**Background**

We are a service company that runs and repairs bunker cranes at waste-fired power stations, and we build our own equipment. We need a motor-hydraulic orange-peel grab for household refuse, complete with its hook block. Our crews repair grabs beside the bunker with hand tools and a small hoist.

**Goals**

- Hold 1.6 m³ when shut and 2 m³ heaped. The payload is 1,400 kg at 0.7 t/m³.
- Press with at least 10 kN at every tine tip, from fully open to shut.
- Running free, close within 10 s and open within 6 s.
- Keep hold of the load if the power fails.
- Allow a damaged tine, or whatever moves it, to be changed without opening the oil tank.
- Cost no more than €30,000 each to build, at 30 a year.

**Constraints**

- The hoist lifts 5 t on two falls of 13 mm rope, 400 mm apart at the block.
- Grab, block and oil together weigh no more than 2,100 kg.
- Height from the top of the block to the lowest tip is no more than 3.7 m.
- Shut, the grab passes a hatch 2.1 m square. Open, it is no more than 3.4 m across.
- The crane supplies 400 V, three-phase, 50 Hz, for 11 kW at 40% duty. Its panel holds the reversing contactors.
- One reeling cable comes down beside the ropes, with four 6 mm² and five 1.5 mm² cores. The grab must not wind it up.
- The grab lands on slopes and may lean up to 40° there.
- The bunker is wet, dusty and corrosive. Wire, timber and scrap metal strike the grab from all sides.

# The design

**What the bunker and the crane ask**

Three loads size the grab:

- **Digging:** 10 kN at a tip 1,315 mm from its pivot needs 13.2 kN m per tine.
- **Pulling free:** with the tines buried, the hoist can pull its full 5 t, or 49 kN. This exceeds the hanging weight of 1,850 + 1,400 = 3,250 kg.
- **Knocks:** rods, hoses and motor need steel around them.

**Decisions**

1. **Six half-closed tines.** The widest part of each blade is 552 mm, which leaves gaps of about 340 mm when shut. Four such tines would leave about 770 mm. Blades that met would have to be about 950 mm wide there, and all that plate would count against the mass limit. Refuse mats together and bridges the smaller gaps.

2. **One ram per tine.** A single central ram with the same total force needs a bore of about 196 mm and takes the place of the power unit. One jammed tine would also stop the other five. Six rams on one pressure let each tine settle against the load, and each can be changed alone. One pump and one valve block serve them all, which suits the cost limit.

3. **An 80/50 ram with 240 mm stroke.** At 17 N/mm² it pushes 17 × 5,027 mm² = 85 kN.

   | Tine | Lever | Torque | Tip force |
   |---|---|---|---|
   | Open | 182 mm | 15.6 kN m | 11.9 kN |
   | Best point | 220 mm | 18.8 kN m | 14.3 kN |
   | Shut | 186 mm | 15.9 kN m | 12.1 kN |

   A 63 mm bore gives only 7.4 kN when open. The stroke swings the tine 66°. Taken as a plain 50 mm bar 777 mm long, the ram buckles at about 1,050 kN.

4. **A boxed spine with a hard tip.** Two 15 mm webs, a 15 mm back and the 10 mm blade form a closed box, sealed by a cap below the rod pin. The tip is 40 mm wear steel of 450 HB. With 14.3 kN square across it, its 46.3 mm tang sees 14,300 × 135 / (46.3 × 40² / 6) = 156 N/mm². At the safety valves' 21 N/mm² it sees 193 N/mm²; its welds are still to be worked out for that.

5. **Pivots that take grease.** Each 60 mm hardened pin runs in two bronze bushes, 55 mm long. Ram and tip forces together stay below 98 kN, so the bush pressure is 98,000 / (2 × 55 × 60) = 15 N/mm². The ram eyes carry bought spherical bearings, which forgive a twisted tine.

6. **The tank is the frame.** A 610 mm shell between deck and floor holds the oil and carries the pivot ears. Twelve posts on the deck carry the upper ram pins, and ties and a top ring join them. A separate tank inside a frame would add plate and height. The pump's end reaches 18 mm below the floor, into a bolted sump. The rams take up 2.8 l more oil when extended, out of 65 l.

7. **An 11 kW motor on a 36 cm³ pump.** At 1,450 rpm the pump gives 52 l/min. That is 29 mm/s closing and 47 mm/s opening, or 8.3 s and 5.1 s. At 115 bar the pump needs 66 N m before losses, against the motor's 72 N m. Above that it gives up flow to stay within 11 kW. Reversing the motor reverses the tines, so the grab needs no electric valves. Pilot-operated stop valves lock the oil when the motor stops.

8. **Valves sized for the return.** The opening rams send back 52.2 × 5,027 / 3,063 = 86 l/min, so the cartridges are for 120 l/min. Two 22 mm ring lines run round the head. DN10 hoses feed the piston sides and DN8 hoses the rod sides, all behind covers and with slack to shorten under pressure.

9. **A hook block that folds but does not spin.** The rope spacing sets a 400 mm sheave. Link and shackle fold about crossed axes, 45° each way. A bar in the hook's end meets the straps at 49° either way, before the cable can wind up. The plug stands on a tie, out of the plane in which the shackle folds. A mesh grip and eye bolt take the cable's pull.

10. **Armour that comes off.** Each ram has a guard with an 8 mm hood and 12 mm cheeks, held by four M12 screws and two pegs. Unscrewed, it stands on the deck until it is swung out. Panels of 5 mm close the bays between.

**Making thirty a year**

At this volume and price, dies and casting patterns do not pay. Shaped parts come from plate, bar and tube.

- **Frame, tines and covers:** mostly S355 plate, laser-cut, then folded or rolled where needed. Frame, tines and guards are welded. Pin bores are bored in line after welding, and the tank's sealing seats are faced then too, because welding pulls them.
- **Guards:** too deep to fold in one piece, so the cheeks are welded to short legs.
- **Tips:** plasma-cut, bevelled, and preheated for welding.
- **Tine and ram pins:** 42CrMo4, turned, induction hardened and ground.
- **Rams:** turned and honed S355 barrels, chromed 42CrMo4 rods, cast iron pistons and guide bushes.
- **Control block:** milled and drilled from steel bar.
- **Sheave covers:** spun from DC01.
- **Bought:** motor, pump, coupling, bell housing, valves, filter, bearings, seals, hoses, electrics, sheave, hook, link and shackle.

**Assembly and repair**

1. Weld the tank, then posts, ties and top ring. Bore for the pins in line and face the sealing seats, then leak-test and paint the frame. Weld and bore the tines, then bond their bushes.
2. Build and test the rams.
3. Join motor, plate, bell housing and pump, and lower them through the top ring. The 390 mm plate passes between posts 410 mm apart.
4. Fit control block, ring lines, sump and terminal box.
5. Pin the rams to the posts, then hang the tines and pin the rods.
6. Connect the hoses and fill, then bleed and set the pressures on a workshop supply.
7. Fit guards, panels, suspension plate, lid and plug, then shackle the grab to the block.

To change a ram, unplug and unshackle the grab and take off its lid, the ram's guard and the panels beside it and at the test couplings. The stop valves trap pressure, so prop the head and all six tines, which bleeding frees, then bleed both ring lines at these couplings before undoing two hoses and two pins. The tank stays shut. Hand tools suffice; the hoist's rating must be checked against a tine's weight.

**Check against the brief**

| Target | Verdict |
|---|---|
| 1.6 m³ shut, 2 m³ heaped | To be worked out from the blades' outline and tested by filling; if short, the tines need a deeper curve, as wider blades add little |
| 1,400 kg payload | Met for the hoist: 3,250 kg hangs on 5 t |
| 10 kN at each tip | Met for the rams: 11.9 kN at the worst end, before friction, which may take 16%; downward, the grab's weight backs only 3 kN per tine, so the buyer must say whether ram force alone counts |
| Close in 10 s, open in 6 s, free | Met: 8.3 s and 5.1 s, before pump leakage, for which 15% is to spare |
| Hold without power | Stop valves fitted; creep past the piston seals to be tested |
| Change one tine or drive, tank shut | Met for a tine and its ram; the shared pump sits in the tank; ask the buyer if it is included |
| 2,100 kg | Met by estimate: 1,850 kg; to be weighed |
| 3.7 m high | Met: 3.32 m with the tips at their lowest |
| 2.1 m shut, 3.4 m open | Met: 1.89 m and 3.0 m over the spines |
| 11 kW at 40% duty | Met by the motor's rating; heat balance to be worked out and oil temperature to be tested |
| Cable not wound up | Met: ±49° |
| 40° lean | Partly met: the links fold 45°, and the switch trips at 43 ± 2°, because one for 30° would stop the pump 10° short of the lean allowed. The crane should not run the pump beyond the switch's angle. Before release, a tilting test at 45° must show that the pump draws no air with the rams extended and the breather loses no oil with them retracted |
| Wet, dust, corrosion, knocks | Covers, seals and paint fitted; knock strength to be worked out, paint system to be specified |
| €30,000 | Not costed, and quotes at 30 a year are needed before release; welded plate, one pump and one shared pressure serve it |

**Weak spots**

- If full pressure acts over the whole stroke, closing takes about 12 s.
- The tine with the least resistance moves first.
- Small loose refuse falls through the gaps; how much may fall is an open question to the buyer.
- Changing a ram means unshackling the grab and taking off its lid.

design.py (build123d, millimetres) builds the pieces and their assembly, and ends with product, the parts list, where each made piece names the folder of its shop programs. Its other words: bodies: what moves as one, the first standing still; joins: how the copies of a body hold; joints: a tree, each at 0 in the pose drawn; stops: copies that meet at the end of a range; loops: pins that close a linkage; cables: drawn only; order: each copy with the way it comes from, and how far; show: about six seconds of the product at work; stands: false if it is held, hung or bolted down; mounted: what a wall, door or bench holds; part_of: the larger machine; digs: goes into the ground; carries: the load of its use; yearly: how many are made in a year; spec: the ratings, loads, sizes and flows of such a product; drives: what moves each axis; tools: tool points with their payload. Part 1 of 4:

FILE: design.py
"""Motor-hydraulic orange-peel grab for a waste bunker: six tines, 1.6 m3 shut and 2 m3 heaped, under its hook block."""

from math import acos, asin, atan2, cos, degrees, hypot, pi, radians, sin, tan

from build123d import *


# ---- Layout. Heights count from the top of the lid; a rib is a tine's radial plane, a bay lies between two ribs.
TINES = 6
PITCH = 360 / TINES
HANG = 2080  # lid above the lowest point of the tines
PIVOT_R, PIVOT_Z = 380, -780  # tine pivot
RAM_R, RAM_Z = 300, -100  # upper ram pin
LEVER, LEVER_ANGLE = 220, -6  # pivot to rod pin, with the tines on their load
PRESSURE, SAFETY_PRESSURE = 17, 21  # N/mm2 when closing and at the safety valves
TANK_BAR = 0.35  # the breather opens here
MOTOR_RPM, PUMP_CM3 = 1450, 36
PAYLOAD = 1400  # kg: 2 m3 at 0.7 t/m3, of which 1.6 m3 lie inside the shut blades and the rest bulges between them
LEAD_IN = 1
G12, G34, G14, G1 = 20.955, 26.441, 13.157, 33.249  # ISO 228 pipe threads
THREAD_PITCH = {4: 0.7, 6: 1, 8: 1.25, 10: 1.5, 12: 1.75, 16: 2, G14: 1.337, G12: 1.814, G34: 1.814, G1: 2.309}
CLEAR = {4: 4.5, 6: 6.6, 8: 9, 10: 11, 12: 13.5, 16: 17.5}  # ISO 273, medium
HEX_HEAD = {8: (13, 5.3), 10: (16, 6.4), 12: (18, 7.5)}  # ISO 4017: across flats, height
CAP_HEAD = {4: (7, 3), 6: (10, 5), 8: (13, 6), 10: (16, 8), 12: (18, 10)}  # ISO 4762: head, key
WASHER = {8: (16, 8.4, 1.6), 12: (24, 13, 2.5)}  # ISO 7089: outside, bore, thickness
NIPPLE_M, NIPPLE_PITCH, NIPPLE_TAP = 10, 1, 8  # DIN 71412 grease nipple
GASKET_T = 2  # drawn as cut; its screws draw it down to 1.6
SKIM, SEAT_PLAY = 1, 2  # the tank's sealing faces are milled after welding
TANK_CORD, TANK_GROOVE_W, TANK_GROOVE_DEEP = 4, 5, 3.1  # O-rings between flanges that bear metal to metal
BLIND_TAP, BLIND_DRILL = 16.5, 19.5  # no screw hole breaks into the tank
STUD_L = {G14: 12, G12: 14, G34: 16, G1: 18}  # ISO 1179-2 stud ends

# ---- Lid and suspension
LID_T, LID_BEND, LID_SLOPE = 4, 8, 43
LID_FLAT, LID_SKIRT, LID_GAP = 258, 142, 1  # centre to bend; length of a hip; root gap at its corners
LID_SCREW_R, LID_PLAY = 215, 14
GUN_HOLE, GUN_HOLE_AT = 26, 90  # in each corner, this far down the hip, a grease gun reaches an upper ram eye
PLUG_SLOT_W, PLUG_SLOT_AT = 70, 24  # in a rear hip
HANGER_R, HANGER_T, HANGER_SCREW_R = 294, 25, 255
SUNK_HEAD = 33.6  # ISO 10642 M16
LUG_W, LUG_T, LUG_EYE_Z, LUG_HOLE = 90, 40, 85, 33
LUG_HEAD_W, LUG_HEAD_H, LUG_FILLET, LUG_BEVEL = 145, 20, 5, 9  # the head bears under the plate; welded all round it, and in the bevel above
EYE_BOLT_H, EYE_BOLT_R, EYE_BOLT_ANGLE = 45, 240, 135  # DIN 580 M10; it takes the reel's pull from a mesh grip on the cable
GRIP_AT, REEL_AT = (300, 200, 400), (420, 300)  # the cable hangs behind the hook block and outside its swing
INLET_P, INLET_M, INLET_D, INLET_L = 304, 40, 56, 25  # power inlet on a tie: under the lid, and out of the plane in which the shackle folds

# ---- Frame
TOP_RING_FLAT, TOP_RING_BORE, TOP_RING_T, TOP_RING_NOTCH_R = 280, 440, 20, 275
POST_TOP = -LID_T - HANGER_T - TOP_RING_T
EAR_T = 25
POST_IN, POST_OUT, POST_GAP = 204, 290, 45
POST_FOOT_IN, POST_KNEES = 243, (-200, -280)  # cut back for the control block
NECK_CENTRE, NECK_R, NECK_LEAN = Vector(307, -173), 30, 22  # a post is cut back round the ram's base and along its barrel
TIE_Z, TIE_T, TIE_IN, TIE_OUT = -144, 12, 225, 350
TIE_KNEE, TIE_HALF = 324, 120
DECK_Z, DECK_T, DECK_FLAT, DECK_BORE = -542, 25, 405, 310
DECK_NOTCH_R, DECK_NOTCH_W = 362, 184  # for ram and guard
TANK_D, TANK_T, SEAM = 610, 15, 1
FLOOR_Z, FLOOR_T, FLOOR_D, FLOOR_NOTCH_R = -840, 25, 820, 330
FLOOR_DRAIN_R, FLOOR_DRAIN_D = 370, 9  # in the ledge outside the shell
TANK_H = DECK_Z - DECK_T - FLOOR_Z
EAR_GAP, EAR_R, EAR_WEB_R = 139, 66, 345
BAFFLE_R, BAFFLE_L, BAFFLE_H, BAFFLE_T = 228, 100, 160, 6
BRACKET_W, BRACKET_H, BRACKET_T, BRACKET_BEND = 116, 134, 6, 14  # carries the rating plate
BRACKET_P, BRACKET_Z = 398, -738
SUMP_D, SUMP_T, SUMP_H = 344, 10, 44
SUMP_FLANGE_D, SUMP_FLANGE_T, SUMP_SCREW_R, SUMP_SCREWS, SUMP_CORD_D = 450, 18, 203, 8, 360
SUMP_BOTTOM_D, SUMP_BOTTOM_T = 360, 15
SUMP_Z = FLOOR_Z - FLOOR_T + SKIM - SUMP_FLANGE_T
FRONT_BAY, GAUGE_BAY, PLUG_BAY, FILLER_BAY, BLOCK_BAY = 0, 1, 2, 3, 4

# ---- Guards and panels
GUARD_R, GUARD_Z, GUARD_SLOPE, GUARD_TAPER = 397, -110, 28, 3.5
GUARD_W, GUARD_FACE_L, GUARD_ARCH, GUARD_T, GUARD_BEND = 130, 448, 14, 8, 22
GUARD_FOOT_Z, GUARD_CORNER = -730, 25
GUARD_LEG = 20  # a guard is too deep for the brake, so its cheeks are welded on
CHEEK_T, CHEEK_TOP, CHEEK_PLAY = 12, 79, 1  # thickness, depth at the top, and play over the deck
GUARD_HEEL = [(440, GUARD_FOOT_Z), (440, -680), (372, -565)]  # inner edge of a side
GUARD_STEP = [(372, DECK_Z + CHEEK_PLAY), (332, DECK_Z + CHEEK_PLAY), (332, -497), (390, -485)]  # it stands on the deck when unscrewed
WINDOW_R, WINDOW_Z, WINDOW_D = 500, -610, 84
TAB_W, TAB_H, TAB_T, TAB_HOLE, TAB_R, TAB_SCREWS = 76, 44, 15, 24, 368, 35
FORK_W, FORK_H, FORK_T, FORK_HOLE, FORK_PLAY = 44, 34, 12, 22, 1
PEG_R, PEG_D, PEG_L = 348, 16, 26
GUARD_SWING, GUARD_DROP = 7, 22  # a guard comes off when swung out about its pegs and lowered from the forks
PANEL_T, PANEL_BEND = 5, 10
PANEL_TOP_P, PANEL_FOOT_P = 365, 424
PANEL_TOP_W, PANEL_FOOT_W, PANEL_FOLD_W, PANEL_LIP_W = 253, 266, 232, 166
PANEL_LIP, PANEL_SCREW_IN, PANEL_SCREW_U = 60, 44, 70
PANEL_PLAY, PANEL_HOLES = 2.5, (10, 12)  # it hangs by its upper lip; the lower one floats on shoulder screws
SHOULDER_D, SHOULDER_L, SHOULDER_THREAD_L, SHOULDER_NECK = 10, 10, 13, 2.8  # ISO 7379, M8
PANEL_H = TIE_Z - DECK_Z + DECK_T + PANEL_PLAY + 2 * PANEL_T

# ---- Tine, about its pivot: x outward, y up
WEB_T, BLADE_T, BACK_T = 15, 10, 15
SPINE_W, SPINE_TAPER, FIT_UP = 130, 1.2, 0.3
ROOT_R = 65
BACK_CENTRE, BACK_R, BACK_FROM = Vector(55, -590), 550, 40
BELLY_CENTRE, BELLY_R = Vector(70, -640), 410
KNEE = -50  # where both arcs run into the flatter toe
BACK_TOE_R, BACK_TOE = 1490, 22.6
BELLY_TOE_R, BELLY_TOE = 1720, 18
BACK_STRAIGHT, BELLY_STRAIGHT = 210, 390
STALK_W, LEAF_FROM = 112, 39
LEAF_WIDTHS = [STALK_W, 390, 524, 552, 540, 502, 454, 400, 342, 282, 222, 162, 104]  # at even steps to the tip
TINE_CAP_Y, TINE_CAP_T = -95, 6  # seals the spine below the rod eye
TIP_T, TIP_L, TIP_W, TIP_NOSE, TANG_L, TANG_W = 40, 135, 96, 26, 90, 46.3
TIP_BEVEL, TIP_LAND, TIP_FLARE, TIP_FILLET = 25, 5, (6, 24), 10
HUB_D, HUB_BORE, HUB_L = 100, 75, 132
BOSS_D, BOSS_L = 70, 43
PIVOT_D, PIVOT_PLAY = 60, 0.06  # 60 f7
BUSH_L, BUSH_COLLAR_D, BUSH_COLLAR_T, BOND = 55, 92, 3, 0.04
KEEPER_L, KEEPER_W, KEEPER_T, KEEPER_SCREWS, KEEPER_BITE = 96, 34, 8, 60, 7  # after DIN 15058
KEEPER_OFF = PIVOT_D / 2 - KEEPER_BITE + KEEPER_W / 2
PIN_PROUD, PIN_FLUSH, SLOT_PLAY = 17, 2, 1.5
EARS_W = EAR_GAP + 2 * EAR_T
PIVOT_L = EARS_W + PIN_PROUD + PIN_FLUSH
GREASE_Z, GREASE_D = PIN_FLUSH + EARS_W / 2, 5

# ---- Ram 80/50 x 240, along z from its upper pin
BORE, ROD_D, STROKE, BARREL_D = 80, 50, 240, 95
EYE_D, EYE_W, BASE_EYE_L, BASE_EYE_FOOT, ROD_EYE_L = 106, 40, 55, 64, 52
EYE_PAD_W, EYE_PAD_T = 58, 12  # the rod eye's foot is wider than the rod
ROD_CONE_L, ROD_LAND, ROD_PILOT_D, ROD_PILOT_L = 13, 14, 10, 8  # centred by its pilot, the rod is welded from the land outward
BALL_BORE, BALL_D, BALL_W, BALL_SPHERE, BALL_INNER_W, BALL_NECK = 50, 75, 28, 66, 43, 57  # GEM 50 ES-2RS, C = 156 kN
CLIP_GROOVE_D, CLIP_GROOVE_W, CLIP_T = 78, 2.65, 2.5  # DIN 472, 75 x 2.5
BASE_T, BASE_SPIGOT, SPIGOT_PLAY = 18, 4, 0.1
WELD_PREP, WELD_ROOT_D = 4, BORE + 2  # a V through the barrel's wall, welded in full on the spigot as its backing
ROD_M, ROD_PITCH, ROD_THREAD_L, SEAT_D, PISTON_NUT_H = 30, 2, 21, 32, 15
PISTON_L, PISTON_D, PISTON_THREAD_L, PISTON_KEY_R = 45, 79.4, 30, 32  # screwed on, and locked by the thin nut
GUIDE_L, GUIDE_BORE, GUIDE_NOSE_D, GUIDE_NOSE_L, GUIDE_FLANGE_D, GUIDE_FLANGE_T = 70, 50.4, 72, 16, 91, 8
CAP_D, CAP_L, CAP_T, CAP_HOLE, CAP_PITCH, CAP_THREAD_L = 112, 44, 10, 69, 2, 26
GUIDE_NECK_D, GUIDE_END = CAP_HOLE - 1, GUIDE_L + CAP_T  # the neck brings the wiper out through the nut
CAP_KEY_R, CAP_KEY_D, CAP_KEY_DEEP = 45, 7, 5  # for a face spanner, which tightens the nut to 500 N m
CAP_FILLET = 3  # at the root of the lip that stops the stroke
RELIEF_W, RELIEF_DEEP, SEAL_LEAD = 4, 1.5, 4
CAP_LOCK_Z = 12  # set screw
ROD_STEP = ROD_THREAD_L + PISTON_THREAD_L + RELIEF_W
BARREL_Z = BASE_EYE_L + BASE_T
BARREL_L = BASE_SPIGOT + ROD_THREAD_L + PISTON_L + STROKE + GUIDE_L - GUIDE_FLANGE_T
GUIDE_Z = BARREL_Z + BARREL_L + GUIDE_FLANGE_T - GUIDE_L
BARREL_PORTS = (18, 318)
RAM_SHUT = 537
ROD_L = RAM_SHUT - ROD_EYE_L - BARREL_Z - BASE_SPIGOT
BAND_W, BAND_T, BAND_PLAY = 9.7, 1.5, 0.2  # slit guide bands
PISTON_BANDS, GUIDE_BANDS, GUIDE_SEALS = (4.5, 30.8), (5, 46), (20, 33)  # where each groove begins
ROD_SEAL_D, ROD_SEAL_H, ROD_SEAL_GROOVE, LIP_SQUEEZE = 60, 7, 8, 0.5
WIPER_Z, WIPER_D, WIPER_W, WIPER_H, WIPER_LAND_D = 73.5, 58, 5, 8, 55  # its lip stands proud of a relieved land
GLIDE_GROOVE_D, GLIDE_W, GLIDE_T, GLIDE_CORD = 64.5, 6.3, 3.5, 5  # ISO 7425-1 piston seal
GLIDE_Z = (PISTON_L - GLIDE_W) / 2
CORD, CORD_GROOVE_W, CORD_GROOVE_DEEP = 3, 4, 2.4  # static O-rings
GUIDE_CORD_Z, PISTON_CORD_Z = 48, 37
PORT_D, PORT_H, PORT_FOOT, PORT_HOLE, PORT_BORE, PORT_SPIGOT = 30, 26, 18, 12, 8, 2
PORT_TAP, PORT_DRILL = 16, 19
SADDLE_H, SADDLE_NECK = 30, 4  # ports on the ring lines are coped to the tube
PIN_PLAY, PIN_HEAD_D, PIN_HEAD_T, PIN_FLATS, PIN_M, PIN_PITCH, PIN_THREAD_L = 0.04, 64, 10, 55, 40, 1.5, 15
PIN_WASHER_T, PIN_NUT_D, PIN_NUT_H, PIN_SHORT = 4, 58, 9, 0.5
SHIM_D, SHIM_T = 62, (POST_GAP - BALL_INNER_W) / 2  # chosen to fill the fork, so that the nut clamps the inner ring
UPPER_GRIP, ROD_GRIP = POST_GAP + 2 * EAR_T, POST_GAP + 2 * BOSS_L
SHIELD_R, SHIELD_T, SHIELD_ARC, SHIELD_L = 60, 4, 96, 270
FOOT_T, FOOT_W, FOOT_HOLE, FOOT_SCREW_X, FOOT_SCREW_Y, FOOT_TAP, FOOT_DRILL = 6, 78, 62, 43, 9, 13, 18

# ---- Power unit, about the motor's flange face
UNIT_D, UNIT_T, UNIT_STEP, UNIT_BORE, UNIT_SCREW_R, UNIT_SCREWS = 390, 20, 4, 180, 180, 8
UNIT_Z = DECK_Z - SKIM + UNIT_T
UNIT_TAP, UNIT_DRILL = 14, 17  # motor and bell housing are screwed into blind holes, each from its own side
UNIT_CORD_D, BELL_CORD_D, PUMP_CORD_D = 326, 242, 111  # O-rings: plate to deck, bell housing to plate, pump to bell housing
TELL_TALE_W, TELL_TALE_DEEP, TELL_TALE_R = 6, 8, UNIT_D / 2  # oil from a worn pump seal runs out under the motor's spigot and flange
MOTOR_FLANGE_D, MOTOR_FLANGE_T, MOTOR_SPIGOT_D, MOTOR_SPIGOT_H, MOTOR_SCREW_R = 300, 14, 230, 4, 132.5  # IEC 132 B5
UNIT_RECESS_D, UNIT_RECESS = MOTOR_SPIGOT_D + SPIGOT_PLAY, MOTOR_SPIGOT_H + 1
MOTOR_SHAFT_D, MOTOR_SHAFT_L, MOTOR_KEY = 38, 80, (10, 3)  # DIN 6885 key: width, height over the shaft
MOTOR_L, MOTOR_D, MOTOR_FIN_D, COWL_D, COWL_L = 435, 220, 250, 258, 100  # 59 stay free over the fan's intake
MOTOR_BOX, MOTOR_BOX_P, MOTOR_BOX_Z = (80, 110, 120), 148, 60
BELL_L, BELL_FLANGE_T, BELL_WALL, BELL_D, BELL_NOSE_D, BELL_PAD_T = 150, 19, 10, 234, 190, 24
PUMP_SPIGOT_D, PUMP_SPIGOT_H, PUMP_SCREWS, PUMP_FLANGE_T = 101.6, 9.5, 146, 14  # SAE B, two bolts
PUMP_SHAFT_D, PUMP_SHAFT_L, PUMP_KEY = 25, 58, (8, 3)
PUMP_W, PUMP_B, PUMP_L, PUMP_PORT_Z, PUMP_INLET_Z, PUMP_PORT_Y = 130, 122, 190, -75, -150, 36
PUMP_Z, PUMP_TAP = -UNIT_T - BELL_L, 20
COUPLING_D, COUPLING_HUB_L, COUPLING_GAP, COUPLING_CORE, JAWS = 95, 50, 26, 46, 4  # jaw coupling, size 42
SET_SCREW_Z = 25

# ---- Control block (x outward, z up from its foot) and ring lines
BLOCK_P, BLOCK_DEEP, BLOCK_W, BLOCK_H, GASKET_CORNER = 269, 124, 150, 165, 10
BLOCK_Z = DECK_Z - SKIM + GASKET_T
LEVEL, VALVE_Y = 30, 38  # pump bores lie one level inside the return bores, the ring galleries one level outside
CLOSE_H, OPEN_H, RELIEF_H, SHUTTLE_H = 40, 100, 145, 70  # a 36 spanner passes between the ring lines' nuts
GALLERY_D, RETURN_D, NOSE_D, HOSE_PORT_D, PILOT_D = 14, 22, 16, 12, 8  # the rams return 86 l/min as they open
VALVE_M, VALVE_PITCH, VALVE_STUD, SHUTTLE_M, SHUTTLE_PITCH, SHUTTLE_D = 27, 2, 16, 14, 1.5, 10
VALVE_STEPS = [(25, 41), (23, 75), (21, 85)]  # d, depth: the tap's core, then two reamed lands
SEAL_TAPER, LAND_TAPER, LAND_LEAD = 15, 30, 0.8  # degrees at a cavity's mouth and ahead of each land
SEAL_MOUTH = {VALVE_M: 29.4, SHUTTLE_M: 15.8}  # O-ring seats to ISO 6149-1
BLOCK_SCREWS = [(-52, -60), (-52, 60), (52, -64), (52, 64)]  # turned from above
FILTER_D, FILTER_H, FILTER_STUD = 128, 180, 14
HOSE_WINDOW, PILOT_WINDOW = 40, 22
DROP_PIPE_L = 200  # ends under the oil at any lean of the head
RING_D, RING_WALL, RING_BEND = 22, 2.5, 66
RING_P = BLOCK_P + LEVEL
UNION_L, UNION_SOCKET, CROSS_L = 38, 12, 44
RING_NEAR, RING_FAR = BLOCK_W / 2 + UNION_L - UNION_SOCKET, CROSS_L - UNION_SOCKET
RING_STRAIGHT = (RING_P - RING_BEND) * tan(radians(PITCH / 2))  # half a side
CLOSING_PORT_R = (RING_P - RING_BEND) / cos(radians(PITCH / 2)) + RING_BEND - RING_D / 2  # inside a bend
BRANCH = RING_D / 2 + SADDLE_H
CLAMP_T, CLAMP_W, CLAMP_H, CLAMP_SCREWS, CLAMP_U = 18, 30, 50, 33, -55
STAND_W, STAND_H, STAND_T = 36, 130, 10
ELBOW_H, ELBOW_ARM, ELBOW_SWING, HOSE_END_L = 18, 55, 43, 60
HOSE_D, HOSE_NIPPLE = 18, 7  # to the piston sides: compact DN10 hose for 280 bar, which bends to a radius of 50
SMALL_HOSE_D, SMALL_HOSE_NIPPLE = 15, 5.5  # to the rod sides: DN8 of the same kind, which bends to 45

# ---- Fittings on the deck and electrics
FITTING_P, FILLER_U, PROBE_U, TILT_U = 235, 20, 35, -40
TILT_D, TILT_H, TILT_SCREWS, TILT_FOOT_T, PROBE_H = 26, 45, 40, 4, 55
BOX, BOX_P, BOX_SCREW_U, GLAND_H = (90, 160, 160), 295, 68, 22
BOX_GLAND_P, BOX_SIGNAL_US = 272, (-30, 30, 52)  # glands for the tilt switch, the oil probe and the earth lead
BOX_WALL, BOX_POST, RAIL_L, RAIL_T, STRIP_H, STRIP_DEEP, TERMINAL_W, TERMINAL_COUNT = 4, 6, 136, 2, 44, 48, 8, 14
POWER_LEAD_D, SIGNAL_LEAD_D, CORE_D = 18, 6, 5
EARTH_P, EARTH_U = 262, 80

# ---- Hook block, about the sheave's centre
SHEAVE_Z = 990
SHEAVE_D, SHEAVE_PITCH_D, SHEAVE_W, ROPE_D = 452, 400, 40, 13  # the rim runs 3.5 inside the covers, which keep a slack rope in the groove
BEARING_D, BEARING_W, SPACER_D, SPACER_L = 110, 22, 72, 16  # 6212
COVER_D, COVER_T, COVER_BEND = 465, 3, 12
ROPE_SLOT_W, ROPE_SLOT_DEEP = 36, 14
STRAP_GAP = 3 * SPACER_L + 2 * BEARING_W + 2 * COVER_T
COVER_H = STRAP_GAP / 2 - 0.5
STRAP_W, STRAP_T, STRAP_TOP, STRAP_FOOT = 120, 15, 75, -395
AXLE_L = STRAP_GAP + 2 * (STRAP_T + PIN_PROUD)
CROSSHEAD_Z, CROSSHEAD_D, CROSSHEAD_H, CROSSHEAD_L = -340, 110, 66, STRAP_GAP - 1
TRUNNION_D, TRUNNION_L, TRUNNION_PLAY = 50, 23, 0.1
TRUNNION_GROOVE_D, TRUNNION_GROOVE_W, TRUNNION_CLIP_T = 47, 2.15, 2  # DIN 471, 50 x 2
ROCKING, STOP_W, STOP_TOP, STOP_T = 15, 90, 54, 8  # the crosshead's top meets a V on each strap
SHANK_D, SHANK_M, SHANK_PITCH, SHANK_PLAY = 50, 48, 3, 0.4
THRUST_D, THRUST_H, THRUST_SEAT, THRUST_PLAY = 78, 22, 32, 0.4  # 51210, in a well of grease that the nut closes
THRUST_NIPPLE, NUT_CORD_Z = 15, 3  # degrees up to the row of balls; the nut's O-ring
THRUST_Z = CROSSHEAD_Z + CROSSHEAD_H / 2 - THRUST_SEAT
HOOK_NUT_D, HOOK_NUT_H = THRUST_D, 48
HOOK_PIN_D, HOOK_PIN_L, HOOK_PIN_Z = 12, 75, 35  # locks the nut, and lies inside it
BAR_L, BAR_W, BAR_CORNER = 116, 20, 3  # keyed in the shank's end, it meets the straps before the cable can wind up
BAR_SLOT, BAR_PLAY, BAR_SCREWS, BAR_TAP, BAR_DRILL = 12, 0.3, 63, 12, 15
LATCH_X, LATCH_Z, LATCH_L, LATCH_LEAN, LATCH_OPENS = 44, 155, 115, 2.4, 27
COLLAR_Z, COLLAR_H, COLLAR_SCREW_X, COLLAR_EAR = 176, 13, -37, 8
HOOK_SEAT_R, HOOK_DEEP, HOOK_W = 36, 68, 58  # near DIN 15401 no. 4, with an oval section
LINK_BAR, LINK_L, LINK_W = 26, 180, 100  # EN 1677-4 master link
SHACKLE_BAR, SHACKLE_PIN, SHACKLE_L, SHACKLE_JAW, SHACKLE_BOW, SHACKLE_EYE = 28, 32, 108, 46, 74, 68  # 9.5 t
SHACKLE_THREAD_L, COTTER_AT, COTTER_HOLE, COTTER_GRIP = 30, 20, 8, 26  # a split pin behind the nut
CROWN_Z = LUG_EYE_Z + SHACKLE_PIN / 2 + SHACKLE_L
SADDLE_Z = CROWN_Z + LINK_L
ROPE_TOP, FALL_L = 1900, 300  # the falls run on up to the crane
LIFT = 650
PIT = 8000  # depth of the bunker under the grab
LANDING = 45  # lean on the heap's slope; the tilt switch trips at 43 +/- 2 degrees


# ---- Worked-out places
def polar(length, angle):
    return Vector(length * cos(radians(angle)), length * sin(radians(angle)))


SIDES = (-1, 1)
ROD_PIN = polar(LEVER, LEVER_ANGLE)
RAM_WAY = Vector(PIVOT_R + ROD_PIN.X - RAM_R, 0, PIVOT_Z + ROD_PIN.Y - RAM_Z)
RAM_L = RAM_WAY.length
ROD_Z = RAM_L - ROD_EYE_L - ROD_L
BELLY_FROM = degrees(atan2(BELLY_CENTRE.X, -BELLY_CENTRE.Y) + asin((BELLY_R + BLADE_T + ROOT_R) / BELLY_CENTRE.length))
GUARD = Plane((GUARD_R, 0, GUARD_Z), x_dir=(sin(radians(GUARD_SLOPE)), 0, -cos(radians(GUARD_SLOPE))), z_dir=(cos(radians(GUARD_SLOPE)), 0, sin(radians(GUARD_SLOPE))))
GUARD_OUTER = GUARD_BEND + GUARD_T
GUARD_FOLD = Vector(0, GUARD_W / 2 - GUARD_OUTER, -GUARD_OUTER)  # upper end of a bend's axis
GUARD_SIDE = Plane(GUARD_FOLD + polar(GUARD_OUTER, 90 + GUARD_TAPER), x_dir=polar(1, GUARD_TAPER), z_dir=polar(1, 90 + GUARD_TAPER))
TAB_LEAN = asin(sin(radians(GUARD_TAPER)) * cos(radians(GUARD_SLOPE)))
PEG = (PEG_R, TIE_Z - TIE_T - FORK_HOLE * cos(TAB_LEAN) - (FORK_T + FORK_PLAY) * sin(TAB_LEAN))
TAB = (TAB_R, DECK_Z + TAB_HOLE * cos(TAB_LEAN))
GUARD_SCREWS = [(TAB_R + s * TAB_SCREWS / 2, TAB[1]) for s in SIDES]


def tine_swing(ram_length):
    """How far a tine has opened from its drawn place when the ram's pins are so far apart."""
    span = hypot(RAM_R - PIVOT_R, RAM_Z - PIVOT_Z)
    corner = lambda length: degrees(acos((span**2 + LEVER**2 - length**2) / (2 * span * LEVER)))
    return corner(RAM_L) - corner(ram_length)


def on_guard_side(r, z):
    """Where a point of the rib's plane lies on a guard's side."""
    spot = GUARD.to_local_coords(Vector(r, 0, z))
    return (spot.X - GUARD_SIDE.origin.X) / cos(radians(GUARD_TAPER)), -spot.Z - GUARD_OUTER


def bay_half(p):
    """Half the room between two ribs' posts."""
    return (p * sin(radians(PITCH / 2)) - POST_GAP / 2 - EAR_T) / cos(radians(PITCH / 2))


def bolt_circle(radius, count, start=0):
    return [tuple(polar(radius, start + 360 * k / count))[:2] for k in range(count)]


def tap_drill(d, pitch=None):
    return round(d - (pitch or THREAD_PITCH[d]) + 0.01, 1)


UNIT_HOLES = bolt_circle(UNIT_SCREW_R, UNIT_SCREWS, 180 / UNIT_SCREWS)
MOTOR_HOLES = bolt_circle(MOTOR_SCREW_R, 4, 45)
BELL_HOLES = bolt_circle(MOTOR_SCREW_R, 4, 45 + PITCH * (BLOCK_BAY - PLUG_BAY))
SUMP_HOLES = bolt_circle(SUMP_SCREW_R, SUMP_SCREWS, 180 / SUMP_SCREWS)
HANGER_HOLES = bolt_circle(HANGER_SCREW_R, TINES)
LID_HOLES = bolt_circle(LID_SCREW_R, TINES)
EYE_BOLT_HOLE = bolt_circle(EYE_BOLT_R, 1, EYE_BOLT_ANGLE)
FLOOR_DRAINS = bolt_circle(FLOOR_DRAIN_R, TINES, PITCH / 2)
BAR_HOLES = [(s * BAR_SCREWS / 2, 0) for s in SIDES]
CLAMP_HOLES = [(0, s * CLAMP_SCREWS / 2) for s in SIDES]

# Bores of the control block: name, mouths, way in, thread (d, pitch, depth) or None, plain steps (d, depth).
BLOCK_BORES = [
    ("valve cavities", [(BLOCK_DEEP / 2, s * VALVE_Y, h) for s in SIDES for h in (CLOSE_H, OPEN_H, RELIEF_H)], (-1, 0, 0), (VALVE_M, VALVE_PITCH, 19),
     [*VALVE_STEPS, (NOSE_D, BLOCK_DEEP / 2 + LEVEL)]),
    ("hose port", [(BLOCK_DEEP / 2, 0, OPEN_H)], (-1, 0, 0), (G12, THREAD_PITCH[G12], PORT_TAP), [(tap_drill(G12), PORT_DRILL), (HOSE_PORT_D, BLOCK_DEEP / 2 - LEVEL)]),
    *[("ring galleries", [(LEVEL, s * BLOCK_W / 2, h) for h in (CLOSE_H, OPEN_H)], (0, -s, 0), (G34, THREAD_PITCH[G34], 18),
       [(tap_drill(G34), 21), (GALLERY_D, BLOCK_W / 2 + 1)]) for s in SIDES],
    ("shuttle cavity", [(-LEVEL, BLOCK_W / 2, SHUTTLE_H)], (0, -1, 0), (SHUTTLE_M, SHUTTLE_PITCH, PORT_TAP),
     [(tap_drill(SHUTTLE_M, SHUTTLE_PITCH), PORT_DRILL), (SHUTTLE_D, BLOCK_W / 2 + VALVE_Y)]),
    ("pump bores", [(-LEVEL, s * VALVE_Y, 0) for s in SIDES], (0, 0, 1), (G34, THREAD_PITCH[G34], 18), [(tap_drill(G34), 21), (GALLERY_D, RELIEF_H + 4)]),
    ("regulator port", [(-LEVEL, 0, 0)], (0, 0, 1), (G14, THREAD_PITCH[G14], PORT_TAP), [(tap_drill(G14), PORT_DRILL), (PILOT_D, SHUTTLE_H)]),
    *[("screw holes", [(x, y, z) for x, y in BLOCK_SCREWS], (0, 0, s), None, [(CLEAR[10], BLOCK_H / 2 + 1)]) for z, s in zip((BLOCK_H, 0), SIDES)],
    ("return bores", [(0, s * VALVE_Y, BLOCK_H) for s in SIDES], (0, 0, -1), None, [(RETURN_D, BLOCK_H - CLOSE_H)]),
    ("filter outlet", [(0, 0, BLOCK_H)], (0, 0, -1), (G1, THREAD_PITCH[G1], 18), [(RETURN_D, BLOCK_H + 1), (tap_drill(G1), 22)]),
]
VALVE_LANDS = {VALVE_M: [(d, start) for (_, start), (d, _) in zip(VALVE_STEPS, VALVE_STEPS[1:])], SHUTTLE_M: [(SHUTTLE_D, PORT_DRILL)]}  # d, depth at which it begins


# ---- Features
CUT = Mode.SUBTRACT
ON_BASE = (Align.CENTER, Align.CENTER, Align.MIN)
FROM_LEFT = (Align.MIN, Align.CENTER)


def round_bar(d, z0, z1, mode=Mode.ADD):
    with Locations((0, 0, z0)):
        Cylinder(d / 2, z1 - z0, align=ON_BASE, mode=mode)


def hex_bar(across_flats, z0, z1, mode=Mode.ADD, on=Plane.XY):
    with BuildSketch(on.offset(z0)) as section:
        RegularPolygon(across_flats / 2, 6, major_radius=False)
    extrude(section.sketch, z1 - z0, mode=mode)


def turned(*corners, mode=Mode.ADD):
    """Revolves corners given as (diameter, z)."""
    with BuildSketch(Plane.XZ) as section:
        Polygon(*[(d / 2, z) for d, z in corners], align=None)
    revolve(section.sketch, Axis.Z, mode=mode)


def groove(root_d, top_d, z, width):
    turned((root_d, z), (top_d + 1, z), (top_d + 1, z + width), (root_d, z + width), mode=CUT)


def face_groove(d, face, floor, cord=TANK_CORD, width=TANK_GROOVE_W):
    """For an O-ring of mean diameter d, which lies against the outer wall."""
    outer, inner = d + cord, d + cord - 2 * width
    turned((inner, face), (outer, face), (outer, floor), (inner, floor), mode=CUT)


def taper(mouth, d, z, angle):
    """Leads into a bore that runs on toward +z."""
    with Locations((0, 0, z)):
        Cone(mouth / 2, d / 2, (mouth - d) / 2 / tan(radians(angle)), align=ON_BASE, mode=CUT)


def holes(d, places):
    with Locations(*places):
        Hole(d / 2)


def blind_taps(d, places, face, turn=0, tap=BLIND_TAP, drill=BLIND_DRILL):
    """Tapped blind holes, down from the height face, or up from it if turned by 180."""
    with Locations(*[Location(Vector(place) + (0, 0, face), (turn, 0, 0)) for place in places]):
        round_bar(d, -tap, 0, CUT)
        round_bar(tap_drill(d), -drill, 0, CUT)


def rims(builder, d, *heights):
    """The circular edges of that diameter, at those heights or at any."""
    circles = builder.edges().filter_by(GeomType.CIRCLE)
    return [e for e in circles if abs(2 * e.radius - d) < 1e-3 and (not heights or any(abs(e.arc_center.Z - z) < 1e-3 for z in heights))]


def sleeve(outer, bore, length):
    with BuildPart() as ring:
        round_bar(outer, 0, length)
        Hole(bore / 2)
    return ring.part


# ---- Lid and suspension
def lid_hip(slotted):
    outer, spread = LID_BEND + LID_T, tan(radians(PITCH / 2))
    half = LID_FLAT * spread - LID_GAP
    crest = Vector(LID_FLAT + outer * sin(radians(LID_SLOPE)), 0, outer * (cos(radians(LID_SLOPE)) - 1))
    eave = half + (LID_SKIRT * cos(radians(LID_SLOPE)) + LID_BEND * sin(radians(LID_SLOPE))) * spread
    with BuildPart() as hip:
        with BuildSketch(Plane.YZ.offset(LID_FLAT)):
            Rectangle(2 * half, LID_T, align=(Align.CENTER, Align.MAX))
        revolve(axis=Axis((LID_FLAT, 0, -outer), (0, 1, 0)), revolution_arc=LID_SLOPE)
        with BuildSketch(Plane(Location(crest, (0, LID_SLOPE, 0)))):
            Polygon((0, -half), (LID_SKIRT, -eave), (LID_SKIRT, eave), (0, half), align=None)
            with Locations(*[(GUN_HOLE_AT, s * (half + (eave - half) * GUN_HOLE_AT / LID_SKIRT)) for s in SIDES]):
                Circle(GUN_HOLE / 2, mode=CUT)
            if slotted:
                with Locations((PLUG_SLOT_AT, 0)):
                    SlotOverall(2 * LID_SKIRT, PLUG_SLOT_W, align=FROM_LEFT, mode=CUT)
        extrude(amount=-LID_T)
    return hip.part


def make_lid():
    hips = [lid_hip(bay == PLUG_BAY) for bay in range(TINES)]
    with BuildPart() as lid:
        with BuildSketch():
            RegularPolygon(LID_FLAT, TINES, major_radius=False)
            RectangleRounded(LUG_T + 2 * LID_PLAY, LUG_W + 2 * LID_PLAY, LID_PLAY, mode=CUT)
        extrude(amount=-LID_T)
        holes(CLEAR[10], LID_HOLES + EYE_BOLT_HOLE)
        for bay, hip in enumerate(hips):
            add(hip, rotation=(0, 0, PITCH * (bay + 0.5)))
    return lid.part


def make_suspension_plate():
    with BuildPart() as plate:
        with BuildSketch() as outline:
            RegularPolygon(HANGER_R, TINES)
            fillet(outline.vertices(), HANGER_T)
            RectangleRounded(LUG_T + 2 * FIT_UP, LUG_W + 4 * LUG_FILLET, LUG_FILLET, mode=CUT)
        extrude(amount=HANGER_T)
        chamfer(plate.faces().sort_by(Axis.Z)[-1].inner_wires()[0].edges(), LUG_BEVEL)
        holes(10, LID_HOLES + EYE_BOLT_HOLE)
        with Locations(*[(x, y, HANGER_T) for x, y in HANGER_HOLES]):
            CounterSinkHole(CLEAR[16] / 2, SUNK_HEAD / 2 + LEAD_IN, counter_sink_angle=90)
    return plate.part


def make_suspension_lug():
    shoulder = LUG_EYE_Z + LID_T + HANGER_T
    with BuildPart() as lug:
        with BuildSketch() as outline:
            Circle(LUG_W / 2)
            Rectangle(shoulder, LUG_W, align=FROM_LEFT)
            with Locations((shoulder, 0)):
                Rectangle(LUG_HEAD_H, LUG_HEAD_W, align=FROM_LEFT)
            fillet([outline.vertices().sort_by_distance((shoulder, s * LUG_W / 2))[0] for s in SIDES], LUG_FILLET)
        extrude(amount=LUG_T / 2, both=True)
        Hole(LUG_HOLE / 2)
        chamfer(rims(lug, LUG_HOLE), LEAD_IN)
    return lug.part


# ---- Frame
def make_top_ring():
    with BuildPart() as ring:
        with BuildSketch() as outline:
            RegularPolygon(TOP_RING_FLAT, TINES, major_radius=False)
            fillet(outline.vertices(), TOP_RING_T)
            with PolarLocations(TOP_RING_NOTCH_R, TINES):  # for the rams' eyes
                RectangleRounded(EYE_D, POST_GAP, TOP_RING_T / 4, align=FROM_LEFT, mode=CUT)
        extrude(amount=TOP_RING_T)
        Hole(TOP_RING_BORE / 2)
        holes(16, HANGER_HOLES)
    return ring.part


def make_post():
    neck = NECK_CENTRE - polar(NECK_R, NECK_LEAN)
    flank = [(POST_OUT, neck.Y - (POST_OUT - neck.X) / tan(radians(NECK_LEAN))), (neck.X, neck.Y)]
    corners = [(POST_IN, POST_TOP), *zip((POST_IN, POST_FOOT_IN), POST_KNEES), (POST_FOOT_IN, DECK_Z), (POST_OUT, DECK_Z), *flank, (RAM_R, neck.Y), (RAM_R, POST_TOP)]
    with BuildPart() as post:
        with BuildSketch() as outline:
            Polygon(*[(r - RAM_R, z - RAM_Z) for r, z in corners], align=None)
            Circle(POST_TOP - RAM_Z)
            with Locations(NECK_CENTRE - Vector(RAM_R, RAM_Z)):
                Circle(NECK_R, mode=CUT)
        extrude(amount=EAR_T)
        Hole(BALL_BORE / 2)
        chamfer(rims(post, BALL_BORE), LEAD_IN)
    return post.part


def make_tie():
    post_end = POST_OUT * cos(radians(PITCH / 2)) + (POST_GAP / 2 + EAR_T) * sin(radians(PITCH / 2))
    edge = [(TIE_IN, bay_half(TIE_IN)), (post_end, bay_half(post_end)), (TIE_KNEE, bay_half(post_end)), (TIE_OUT, TIE_HALF)]
    with BuildPart() as tie:
        with BuildSketch():
            Polygon(*[(p, -u) for p, u in edge], *edge[::-1], align=None)
        extrude(amount=TIE_T)
        holes(8, [(PANEL_TOP_P - PANEL_SCREW_IN, s * PANEL_SCREW_U) for s in SIDES])
        holes(CLEAR[6], [(BOX_P, s * BOX_SCREW_U) for s in SIDES])
        holes(INLET_M + 0.5, [(INLET_P, 0)])
    return tie.part


def hose_window():
    """The opening under the control block for the pump's hoses."""
    with BuildSketch() as window:
        with Locations((-LEVEL, 0)):
            Rectangle(PILOT_WINDOW, 2 * VALVE_Y)
            with GridLocations(0, 2 * VALVE_Y, 1, 2):
                Circle(HOSE_WINDOW / 2)
    return window.sketch


def in_bay(bay, p, u=0):
    return Vector(p, u).rotate(Axis.Z, PITCH * (bay + 0.5))


DECK_TAPS = {12: [in_bay(PLUG_BAY, *hole) for hole in UNIT_HOLES], 10: [in_bay(BLOCK_BAY, BLOCK_P + x, y) for x, y in BLOCK_SCREWS],
             8: [in_bay(PLUG_BAY, EARTH_P, EARTH_U)], 6: [in_bay(PLUG_BAY, FITTING_P, TILT_U + s * TILT_SCREWS / 2) for s in SIDES]}
DECK_RIM_HOLES = [in_bay(k, PANEL_FOOT_P - PANEL_SCREW_IN, s * PANEL_SCREW_U) for k in range(TINES) for s in SIDES]


def make_deck():
    window = hose_window()
    with BuildPart() as deck:
        with BuildSketch():
            RegularPolygon(DECK_FLAT, TINES, major_radius=False)
            with PolarLocations(DECK_NOTCH_R, TINES):
                RectangleRounded(DECK_NOTCH_W, DECK_NOTCH_W, DECK_T / 2, align=FROM_LEFT, mode=CUT)
            with PolarLocations(BLOCK_P, 1, PITCH * (BLOCK_BAY + 0.5)):
                add(window, mode=CUT)
        extrude(amount=DECK_T)
        Hole(DECK_BORE / 2)
        round_bar(UNIT_D + 2 * SEAT_PLAY, DECK_T - SKIM, DECK_T, CUT)
        with BuildSketch(Plane.XY.offset(DECK_T)), PolarLocations(BLOCK_P, 1, PITCH * (BLOCK_BAY + 0.5)):
            RectangleRounded(BLOCK_DEEP + 2 * SEAT_PLAY, BLOCK_W + 2 * SEAT_PLAY, GASKET_CORNER + SEAT_PLAY)
        extrude(amount=-SKIM, mode=CUT)
        for d, places in DECK_TAPS.items():
            blind_taps(d, places, DECK_T)
        holes(8, DECK_RIM_HOLES)
        holes(G34, [in_bay(FILLER_BAY, FITTING_P, FILLER_U), in_bay(BLOCK_BAY, BLOCK_P)])
        holes(G12, [in_bay(PLUG_BAY, FITTING_P, PROBE_U)])
    return deck.part


def closed_arc(d):
    """All round, but for the root gap of the seam."""
    return 360 - degrees(2 * SEAM / d)


def rolled_shell(outer_r, thickness, height, arc):
    """Plate rolled about z, evenly to both sides of +x."""
    with BuildPart() as shell:
        with BuildSketch(Plane.XZ.rotated((0, 0, -arc / 2))):
            with Locations((outer_r, 0)):
                Rectangle(thickness, height, align=(Align.MAX, Align.MIN))
        revolve(axis=Axis.Z, revolution_arc=arc)
    return shell.part


def make_tank_shell():
    return rolled_shell(TANK_D / 2, TANK_T, TANK_H, closed_arc(TANK_D))


def make_tank_floor():
    with BuildPart() as floor:
        with BuildSketch():
            Circle(FLOOR_D / 2)
            with PolarLocations(FLOOR_NOTCH_R, TINES):
                RectangleRounded(EAR_GAP, EAR_GAP, FLOOR_T / 2, align=FROM_LEFT, mode=CUT)
        extrude(amount=FLOOR_T)
        Hole(SUMP_D / 2 - SUMP_T)
        round_bar(SUMP_FLANGE_D + 2 * SEAT_PLAY, 0, SKIM, CUT)
        blind_taps(12, SUMP_HOLES, 0, 180)
        holes(FLOOR_DRAIN_D, FLOOR_DRAINS)
    return floor.part


def make_ear():
    heel, web = ((TANK_D / 2) ** 2 - (EAR_GAP / 2) ** 2) ** 0.5 - PIVOT_R, EAR_WEB_R - PIVOT_R
    top, foot = DECK_Z - DECK_T - PIVOT_Z, FLOOR_Z - PIVOT_Z
    with BuildPart() as ear:
        with BuildSketch() as outline:
            Polygon((heel, top), (heel, foot), (EAR_R, foot), (EAR_R, -foot), (web, -foot), (web, top), align=None)
            fillet(outline.vertices().group_by(Axis.X)[-1], -foot - 5)
            fillet(outline.vertices().sort_by_distance((web, -foot))[0], EAR_T)
        extrude(amount=EAR_T)
        Hole(PIVOT_D / 2)
        chamfer(rims(ear, PIVOT_D, EAR_T), LEAD_IN)
        holes(10, [(-KEEPER_OFF, s * KEEPER_SCREWS / 2) for s in SIDES])
    return ear.part


def make_baffle():
    with BuildPart() as baffle:
        Box(BAFFLE_L, BAFFLE_H, BAFFLE_T, align=(Align.CENTER, Align.MIN, Align.MIN))
        fillet(baffle.edges().filter_by(Axis.Z).group_by(Axis.Y)[-1], 2 * BAFFLE_T)
    return baffle.part


def make_plate_bracket():
    depth = BRACKET_P - ((TANK_D / 2) ** 2 - (BRACKET_W / 2 - BRACKET_T) ** 2) ** 0.5
    with BuildPart() as bracket:
        with BuildSketch():
            RectangleRounded(2 * depth, BRACKET_W, BRACKET_BEND + BRACKET_T, align=(Align.MAX, Align.CENTER))
            with Locations((-BRACKET_T, 0)):
                RectangleRounded(2 * depth, BRACKET_W - 2 * BRACKET_T, BRACKET_BEND, align=(Align.MAX, Align.CENTER), mode=CUT)
            split(bisect_by=Plane.YZ.offset(-depth))
        extrude(amount=BRACKET_H)
    return bracket.part


def upright(width, height, thickness, foot):
    """A small plate that is welded on by its foot, which lies so far below the origin."""
    with BuildSketch() as outline:
        with Locations((0, -foot)):
            Rectangle(width, height, align=(Align.CENTER, Align.MIN))
        fillet(outline.vertices().group_by(Axis.Y)[-1], thickness * 2 / 3)
    extrude(outline.sketch, thickness)


def make_guard_tab():
    with BuildPart() as tab:
        upright(TAB_W, TAB_H, TAB_T, TAB_HOLE)
        holes(CLEAR[12], [(s * TAB_SCREWS / 2, 0) for s in SIDES])
    return tab.part


def make_guard_fork():
    with BuildPart() as fork:
        upright(FORK_W, FORK_H, FORK_T, FORK_HOLE)
        with BuildSketch():
            SlotCenterPoint((0, FORK_H), (0, 0), PEG_D + FORK_PLAY)
        extrude(amount=FORK_T, mode=CUT)
    return fork.part


def make_clamp_stand():
    with BuildPart() as stand:
        upright(STAND_W, STAND_H, STAND_T, BLOCK_Z - DECK_Z)
        with Locations((0, CLOSE_H), (0, OPEN_H)):
            holes(6, CLAMP_HOLES)
    return stand.part


def make_sump_flange():
    with BuildPart() as flange:
        round_bar(SUMP_FLANGE_D, 0, SUMP_FLANGE_T)
        Hole(SUMP_D / 2 - SUMP_T)
        holes(CLEAR[12], SUMP_HOLES)
        face_groove(SUMP_CORD_D, SUMP_FLANGE_T, SUMP_FLANGE_T - TANK_GROOVE_DEEP)
    return flange.part


def make_sump_wall():
    return rolled_shell(SUMP_D / 2, SUMP_T, SUMP_H, closed_arc(SUMP_D))


def make_sump_bottom():
    return sleeve(SUMP_BOTTOM_D, G12, SUMP_BOTTOM_T)


# ---- Guards and panels
def make_guard_hood():
    way = polar(1, GUARD_TAPER)
    top, foot = Vector(0, GUARD_FOLD.Y), Vector(0, GUARD_FOLD.Y) + way * GUARD_FACE_L
    with BuildPart() as hood:
        with BuildSketch():  # half the face, which ends in an arch
            with BuildLine():
                Polyline(foot, top, (0, 0), (foot.X - GUARD_ARCH, 0))
                TangentArc((foot.X - GUARD_ARCH, 0), foot, tangent=(0, 1))
            make_face()
        extrude(amount=-GUARD_T)
        with BuildSketch(Plane(GUARD_FOLD, x_dir=GUARD_SIDE.z_dir, z_dir=way)):  # its bend
            Circle(GUARD_OUTER)
            Circle(GUARD_BEND, mode=CUT)
            Rectangle(GUARD_W, GUARD_W, align=Align.MIN, mode=Mode.INTERSECT)
        extrude(amount=GUARD_FACE_L)
        with BuildSketch(GUARD_SIDE):  # the leg that a cheek is welded to
            Rectangle(GUARD_FACE_L, GUARD_LEG, align=Align.MIN)
        extrude(amount=-GUARD_T)
        mirror(about=Plane.XZ)
    return hood.part


def make_guard_cheek():
    heel, step = ([on_guard_side(*corner) for corner in corners] for corners in (GUARD_HEEL, GUARD_STEP))
    toe = (heel[0][0] + heel[0][1] * tan(radians(GUARD_SLOPE)), 0)
    with BuildPart() as cheek:
        with BuildSketch() as outline:
            Polygon((0, GUARD_LEG), (GUARD_FACE_L, GUARD_LEG), (GUARD_FACE_L, 0), toe, *heel, *step, (0, CHEEK_TOP - GUARD_OUTER), align=None)
            fillet([outline.vertices().sort_by_distance(corner)[0] for corner in (toe, *heel, step[-1])], GUARD_CORNER)
        extrude(amount=CHEEK_T)
        holes(WINDOW_D, [on_guard_side(WINDOW_R, WINDOW_Z)])
        holes(PEG_D + FIT_UP, [on_guard_side(*PEG)])
        holes(12, [on_guard_side(*screw) for screw in GUARD_SCREWS])
    return cheek.part

def make_panel():
    run, outer = PANEL_FOOT_P - PANEL_TOP_P, PANEL_BEND + PANEL_T
    lean = atan2(run, PANEL_H)
    top, foot = outer * tan(radians(45) - lean / 2), hypot(run, PANEL_H) - outer * tan(radians(45) + lean / 2)
    with BuildPart() as panel:
        with BuildSketch(Plane.XZ) as section:  # face and both lips
            Polygon((-2 * PANEL_LIP, 0), (run - 2 * PANEL_LIP, -PANEL_H), (run, -PANEL_H), (0, 0), align=None)
            fillet(section.vertices().sort_by(Axis.X)[-2:], outer)
            offset(amount=-PANEL_T, mode=CUT)
            Polygon((-PANEL_LIP, 0), (-3 * PANEL_LIP, 0), (-3 * PANEL_LIP, -PANEL_H), (run - PANEL_LIP, -PANEL_H),
                    (run - PANEL_LIP, outer - PANEL_H), (-PANEL_LIP, -outer), align=None, mode=CUT)
        extrude(amount=PANEL_FOLD_W / 2, both=True)
        lip_corners = panel.edges().filter_by(Axis.Z).filter_by(lambda e: abs(e.length - PANEL_T) < 1e-3)
        chamfer([e for e in lip_corners if min(abs(e.center().X - x + PANEL_LIP) for x in (0, run)) < 1e-3], (PANEL_FOLD_W - PANEL_LIP_W) / 2)
        with BuildSketch(Plane(Rot(0, 90 - degrees(lean), 0))):  # the face reaches on to the guards
            Polygon((top, -PANEL_TOP_W / 2), (foot, -PANEL_FOOT_W / 2), (foot, PANEL_FOOT_W / 2), (top, PANEL_TOP_W / 2), align=None)
        extrude(amount=-PANEL_T)
        for d, lip in zip(PANEL_HOLES, ((-PANEL_SCREW_IN, 0, -PANEL_T), (run - PANEL_SCREW_IN, 0, -PANEL_H))):
            with Locations(lip), GridLocations(0, 2 * PANEL_SCREW_U, 1, 2):
                round_bar(d, 0, PANEL_T, CUT)
        with Locations((INLET_P - PANEL_TOP_P, 0)):
            round_bar(INLET_D + 2 * PANEL_PLAY, -PANEL_T, 0, CUT)
    return panel.part


# ---- Tine
def spine_line(centre, radius, start, straight, toe_radius, toe, out):
    """A straight, the main arc and the toe's flatter arc, moved outward by out."""
    with BuildLine() as line:
        first = centre + polar(radius + out, start)
        if straight:
            Line(first + polar(straight, start + 90), first)
        knee = JernArc(first, polar(1, start - 90), radius + out, KNEE - start)
        JernArc(knee @ 1, knee % 1, toe_radius + out, -toe)
    return line.wire()


def back_line(out, straight=BACK_STRAIGHT):
    return spine_line(BACK_CENTRE, BACK_R, BACK_FROM, straight, BACK_TOE_R, BACK_TOE, out)


def belly_line(out, straight=BELLY_STRAIGHT, start=BELLY_FROM):
    return spine_line(BELLY_CENTRE, BELLY_R, start, straight, BELLY_TOE_R, BELLY_TOE, out)


def band(inner, outer):
    """The section of a rolled plate between its two faces."""
    with BuildSketch() as section:
        with BuildLine():
            add([inner, outer])
            Line(inner @ 0, outer @ 0)
            Line(inner @ 1, outer @ 1)
        make_face()
    return section.sketch


def make_tine_web():
    root_r = ROOT_R - FIT_UP
    head_r = (BACK_CENTRE - ROD_PIN).dot(polar(1, BACK_FROM)) + BACK_R - BACK_T
    back = back_line(-BACK_T, (ROD_PIN - BACK_CENTRE).dot(polar(1, BACK_FROM + 90)))
    belly = belly_line(BLADE_T + FIT_UP, -BELLY_CENTRE.dot(polar(1, BELLY_FROM + 90))).translate((-FIT_UP / 2, 0, 0))
    crown = LEVER_ANGLE + degrees(acos((root_r - head_r) / LEVER))
    with BuildPart() as web:
        with BuildSketch():
            with BuildLine():
                add([back, belly])
                Line(back @ 1, belly @ 1)
                top = Line(polar(root_r, crown), ROD_PIN + polar(head_r, crown))
                RadiusArc(belly @ 0, top @ 0, root_r)
                RadiusArc(top @ 1, back @ 0, head_r)
            make_face()
        extrude(amount=WEB_T / 2, both=True)
        Hole(HUB_D / 2 + FIT_UP)
        holes(BOSS_D + 2 * FIT_UP, [ROD_PIN])
    return web.part


def make_tine_back():
    section = band(back_line(-BACK_T), back_line(0))
    half, reach = SPINE_W / 2 - WEB_T / 4, 3 * BACK_R
    narrow = half - reach * tan(radians(SPINE_TAPER))
    with BuildPart() as back:
        extrude(section, SPINE_W, both=True)
        with BuildSketch(Plane.YZ):  # it narrows with the webs
            Polygon((-reach, -narrow), (reach, narrow - 2 * half), (reach, 2 * half - narrow), (-reach, narrow), align=None)
        extrude(amount=reach, both=True, mode=Mode.INTERSECT)
    return back.part


def make_tine_blade():
    section = band(belly_line(0), belly_line(BLADE_T))
    middle = belly_line(BLADE_T / 2, 0, LEAF_FROM)
    stations = [k / (len(LEAF_WIDTHS) - 1) for k in range(len(LEAF_WIDTHS))]
    with BuildPart() as blade:
        for station, width in zip(stations, LEAF_WIDTHS):  # the leaf's outline, square to the plate
            with BuildSketch(Plane(middle @ station, x_dir=(0, 0, 1), z_dir=middle % station)):
                Rectangle(width, 4 * BLADE_T)
        loft()
        extrude(section, max(LEAF_WIDTHS), both=True, mode=Mode.INTERSECT)
        with BuildSketch():  # the stalk, which closes the spine's belly
            add(section)
            split(bisect_by=Plane(middle @ 0, z_dir=-(middle % 0)))
        extrude(amount=STALK_W / 2, both=True)
    return blade.part


def make_tine_cap():
    def across(line, y):
        return (line @ 0).X + (y - (line @ 0).Y) * (line % 0).X / (line % 0).Y

    underside = TINE_CAP_Y - TINE_CAP_T
    start, stop = across(belly_line(BLADE_T), underside) + FIT_UP / 2, across(back_line(-BACK_T), TINE_CAP_Y) - FIT_UP / 2
    half = SPINE_W / 2 - WEB_T + underside * tan(radians(SPINE_TAPER)) - FIT_UP / 2
    with BuildPart() as cap:
        with Locations((start, 0)):
            Box(stop - start, 2 * half, TINE_CAP_T, align=(Align.MIN, Align.CENTER, Align.MIN))
    return cap.part


def make_tine_tip():
    edge = [(-TANG_L, TANG_W / 2), *zip(TIP_FLARE, (TANG_W / 2, TIP_W / 2)), (TIP_L, TIP_NOSE / 2)]
    with BuildPart() as tip:
        with BuildSketch() as outline:
            Polygon(*[(x, -y) for x, y in edge], *edge[::-1], align=None)
            fillet(outline.vertices().group_by(Axis.X)[1], TIP_FILLET)
        extrude(amount=TIP_T)
        split(bisect_by=Plane(Location((TIP_L, 0, TIP_LAND), (0, TIP_BEVEL, 0))), keep=Keep.BOTTOM)
    return tip.part


def make_tine_hub():
    with BuildPart() as hub:
        Cylinder(HUB_D / 2, HUB_L)
        Hole(HUB_BORE / 2)
        chamfer(hub.edges().filter_by(GeomType.CIRCLE), LEAD_IN)
    return hub.part


def make_rod_boss():
    with BuildPart() as boss:
        round_bar(BOSS_D, 0, BOSS_L)
        Hole(BALL_BORE / 2)
        chamfer(boss.edges().filter_by(GeomType.CIRCLE), LEAD_IN)
    return boss.part


def make_tine_bush():
    with BuildPart() as bush:
        round_bar(BUSH_COLLAR_D, -BUSH_COLLAR_T, 0)
        round_bar(HUB_BORE - BOND, 0, BUSH_L)
        Hole(PIVOT_D / 2)
        chamfer(rims(bush, PIVOT_D) + rims(bush, HUB_BORE - BOND, BUSH_L), LEAD_IN)
    return bush.part


def keeper_slot(z):
    with Locations((PIVOT_D / 2 - KEEPER_BITE, 0, z)):
        Box(PIVOT_D, PIVOT_D, KEEPER_T + SLOT_PLAY, align=(Align.MIN, Align.CENTER, Align.CENTER), mode=CUT)


def make_tine_pin():
    with BuildPart() as pin:
        round_bar(PIVOT_D - PIVOT_PLAY, 0, PIVOT_L)
        chamfer(pin.edges().filter_by(GeomType.CIRCLE), 2 * LEAD_IN)
        round_bar(NIPPLE_M, 0, NIPPLE_TAP, CUT)
        round_bar(NIPPLE_M - NIPPLE_PITCH, 0, GREASE_Z + GREASE_D, CUT)
        with Locations(Location((0, 0, GREASE_Z), (0, 90, 0))):
            round_bar(GREASE_D, 0, PIVOT_D, CUT)
        keeper_slot(PIVOT_L - PIN_PROUD + KEEPER_T / 2)
    return pin.part


def make_keeper():
    with BuildPart() as keeper:
        with BuildSketch():
            RectangleRounded(KEEPER_W, KEEPER_L, KEEPER_T / 2)
        extrude(amount=KEEPER_T)
        holes(CLEAR[10], [(0, s * KEEPER_SCREWS / 2) for s in SIDES])
    return keeper.part


# ---- Ram
def bearing_seat(eye):
    """Bore, circlip grooves and grease way for a spherical bearing."""
    Hole(BALL_D / 2)
    chamfer(rims(eye, BALL_D), LEAD_IN / 2)
    round_bar(CLIP_GROOVE_D, BALL_W / 2, BALL_W / 2 + CLIP_GROOVE_W, CUT)
    round_bar(CLIP_GROOVE_D, -BALL_W / 2 - CLIP_GROOVE_W, -BALL_W / 2, CUT)
    with Locations(Rot(-90, 0, 0)):
        round_bar(NIPPLE_M, EYE_D / 2 - NIPPLE_TAP, EYE_D, CUT)
        round_bar(NIPPLE_M - NIPPLE_PITCH, 0, EYE_D, CUT)


def make_base_eye():
    with BuildPart() as eye:
        with BuildSketch() as outline:
            Rectangle(BASE_EYE_L, EYE_D, align=FROM_LEFT)
            chamfer(outline.vertices().group_by(Axis.X)[-1], (EYE_D - BASE_EYE_FOOT) / 2)
            Circle(EYE_D / 2)
        extrude(amount=EYE_W / 2, both=True)
        bearing_seat(eye)
    return eye.part


def make_rod_eye():
    with BuildPart() as eye:
        with BuildSketch():
            Circle(EYE_D / 2)
            split(bisect_by=Plane.YZ, keep=Keep.BOTTOM)
            Rectangle(ROD_EYE_L, EYE_D, align=FROM_LEFT)
        extrude(amount=EYE_W / 2, both=True)
        with Locations((ROD_EYE_L - EYE_PAD_T / 2, 0)):
            Box(EYE_PAD_T, EYE_D, EYE_PAD_W)
        bearing_seat(eye)
        with Locations(Location((ROD_EYE_L, 0, 0), (0, -90, 0))):
            round_bar(ROD_PILOT_D, 0, ROD_PILOT_L + LEAD_IN, CUT)
        with Locations(*[Location((ROD_EYE_L, FOOT_SCREW_X, s * FOOT_SCREW_Y), (0, -90, 0)) for s in SIDES]):
            round_bar(8, 0, FOOT_TAP, CUT)
            round_bar(tap_drill(8), 0, FOOT_DRILL, CUT)
    return eye.part


def make_ram_base():
    with BuildPart() as base:
        turned((0, 0), (BARREL_D, 0), (BARREL_D, BASE_T - WELD_PREP), (WELD_ROOT_D, BASE_T), (0, BASE_T))
        round_bar(BORE - SPIGOT_PLAY, BASE_T, BASE_T + BASE_SPIGOT)
        chamfer(rims(base, BARREL_D, 0) + rims(base, BORE - SPIGOT_PLAY, BASE_T + BASE_SPIGOT), LEAD_IN)
    return base.part


def make_barrel():
    with BuildPart() as barrel:
        round_bar(BARREL_D, 0, BARREL_L)
        Hole(BORE / 2)
        turned((WELD_ROOT_D, 0), (BARREL_D, 0), (BARREL_D, WELD_PREP), mode=CUT)
        chamfer(rims(barrel, BARREL_D, BARREL_L), RELIEF_DEEP)
        turned((BORE, BARREL_L - SEAL_LEAD), (BORE + 2 * RELIEF_DEEP, BARREL_L), (BORE, BARREL_L), mode=CUT)
        groove(BARREL_D - 2 * RELIEF_DEEP, BARREL_D, BARREL_L - CAP_THREAD_L - RELIEF_W, RELIEF_W)
        with Locations(*[Location((0, 0, z), (0, 90, 0)) for z in BARREL_PORTS]):
            round_bar(PORT_HOLE, 0, BARREL_D, CUT)
    return barrel.part
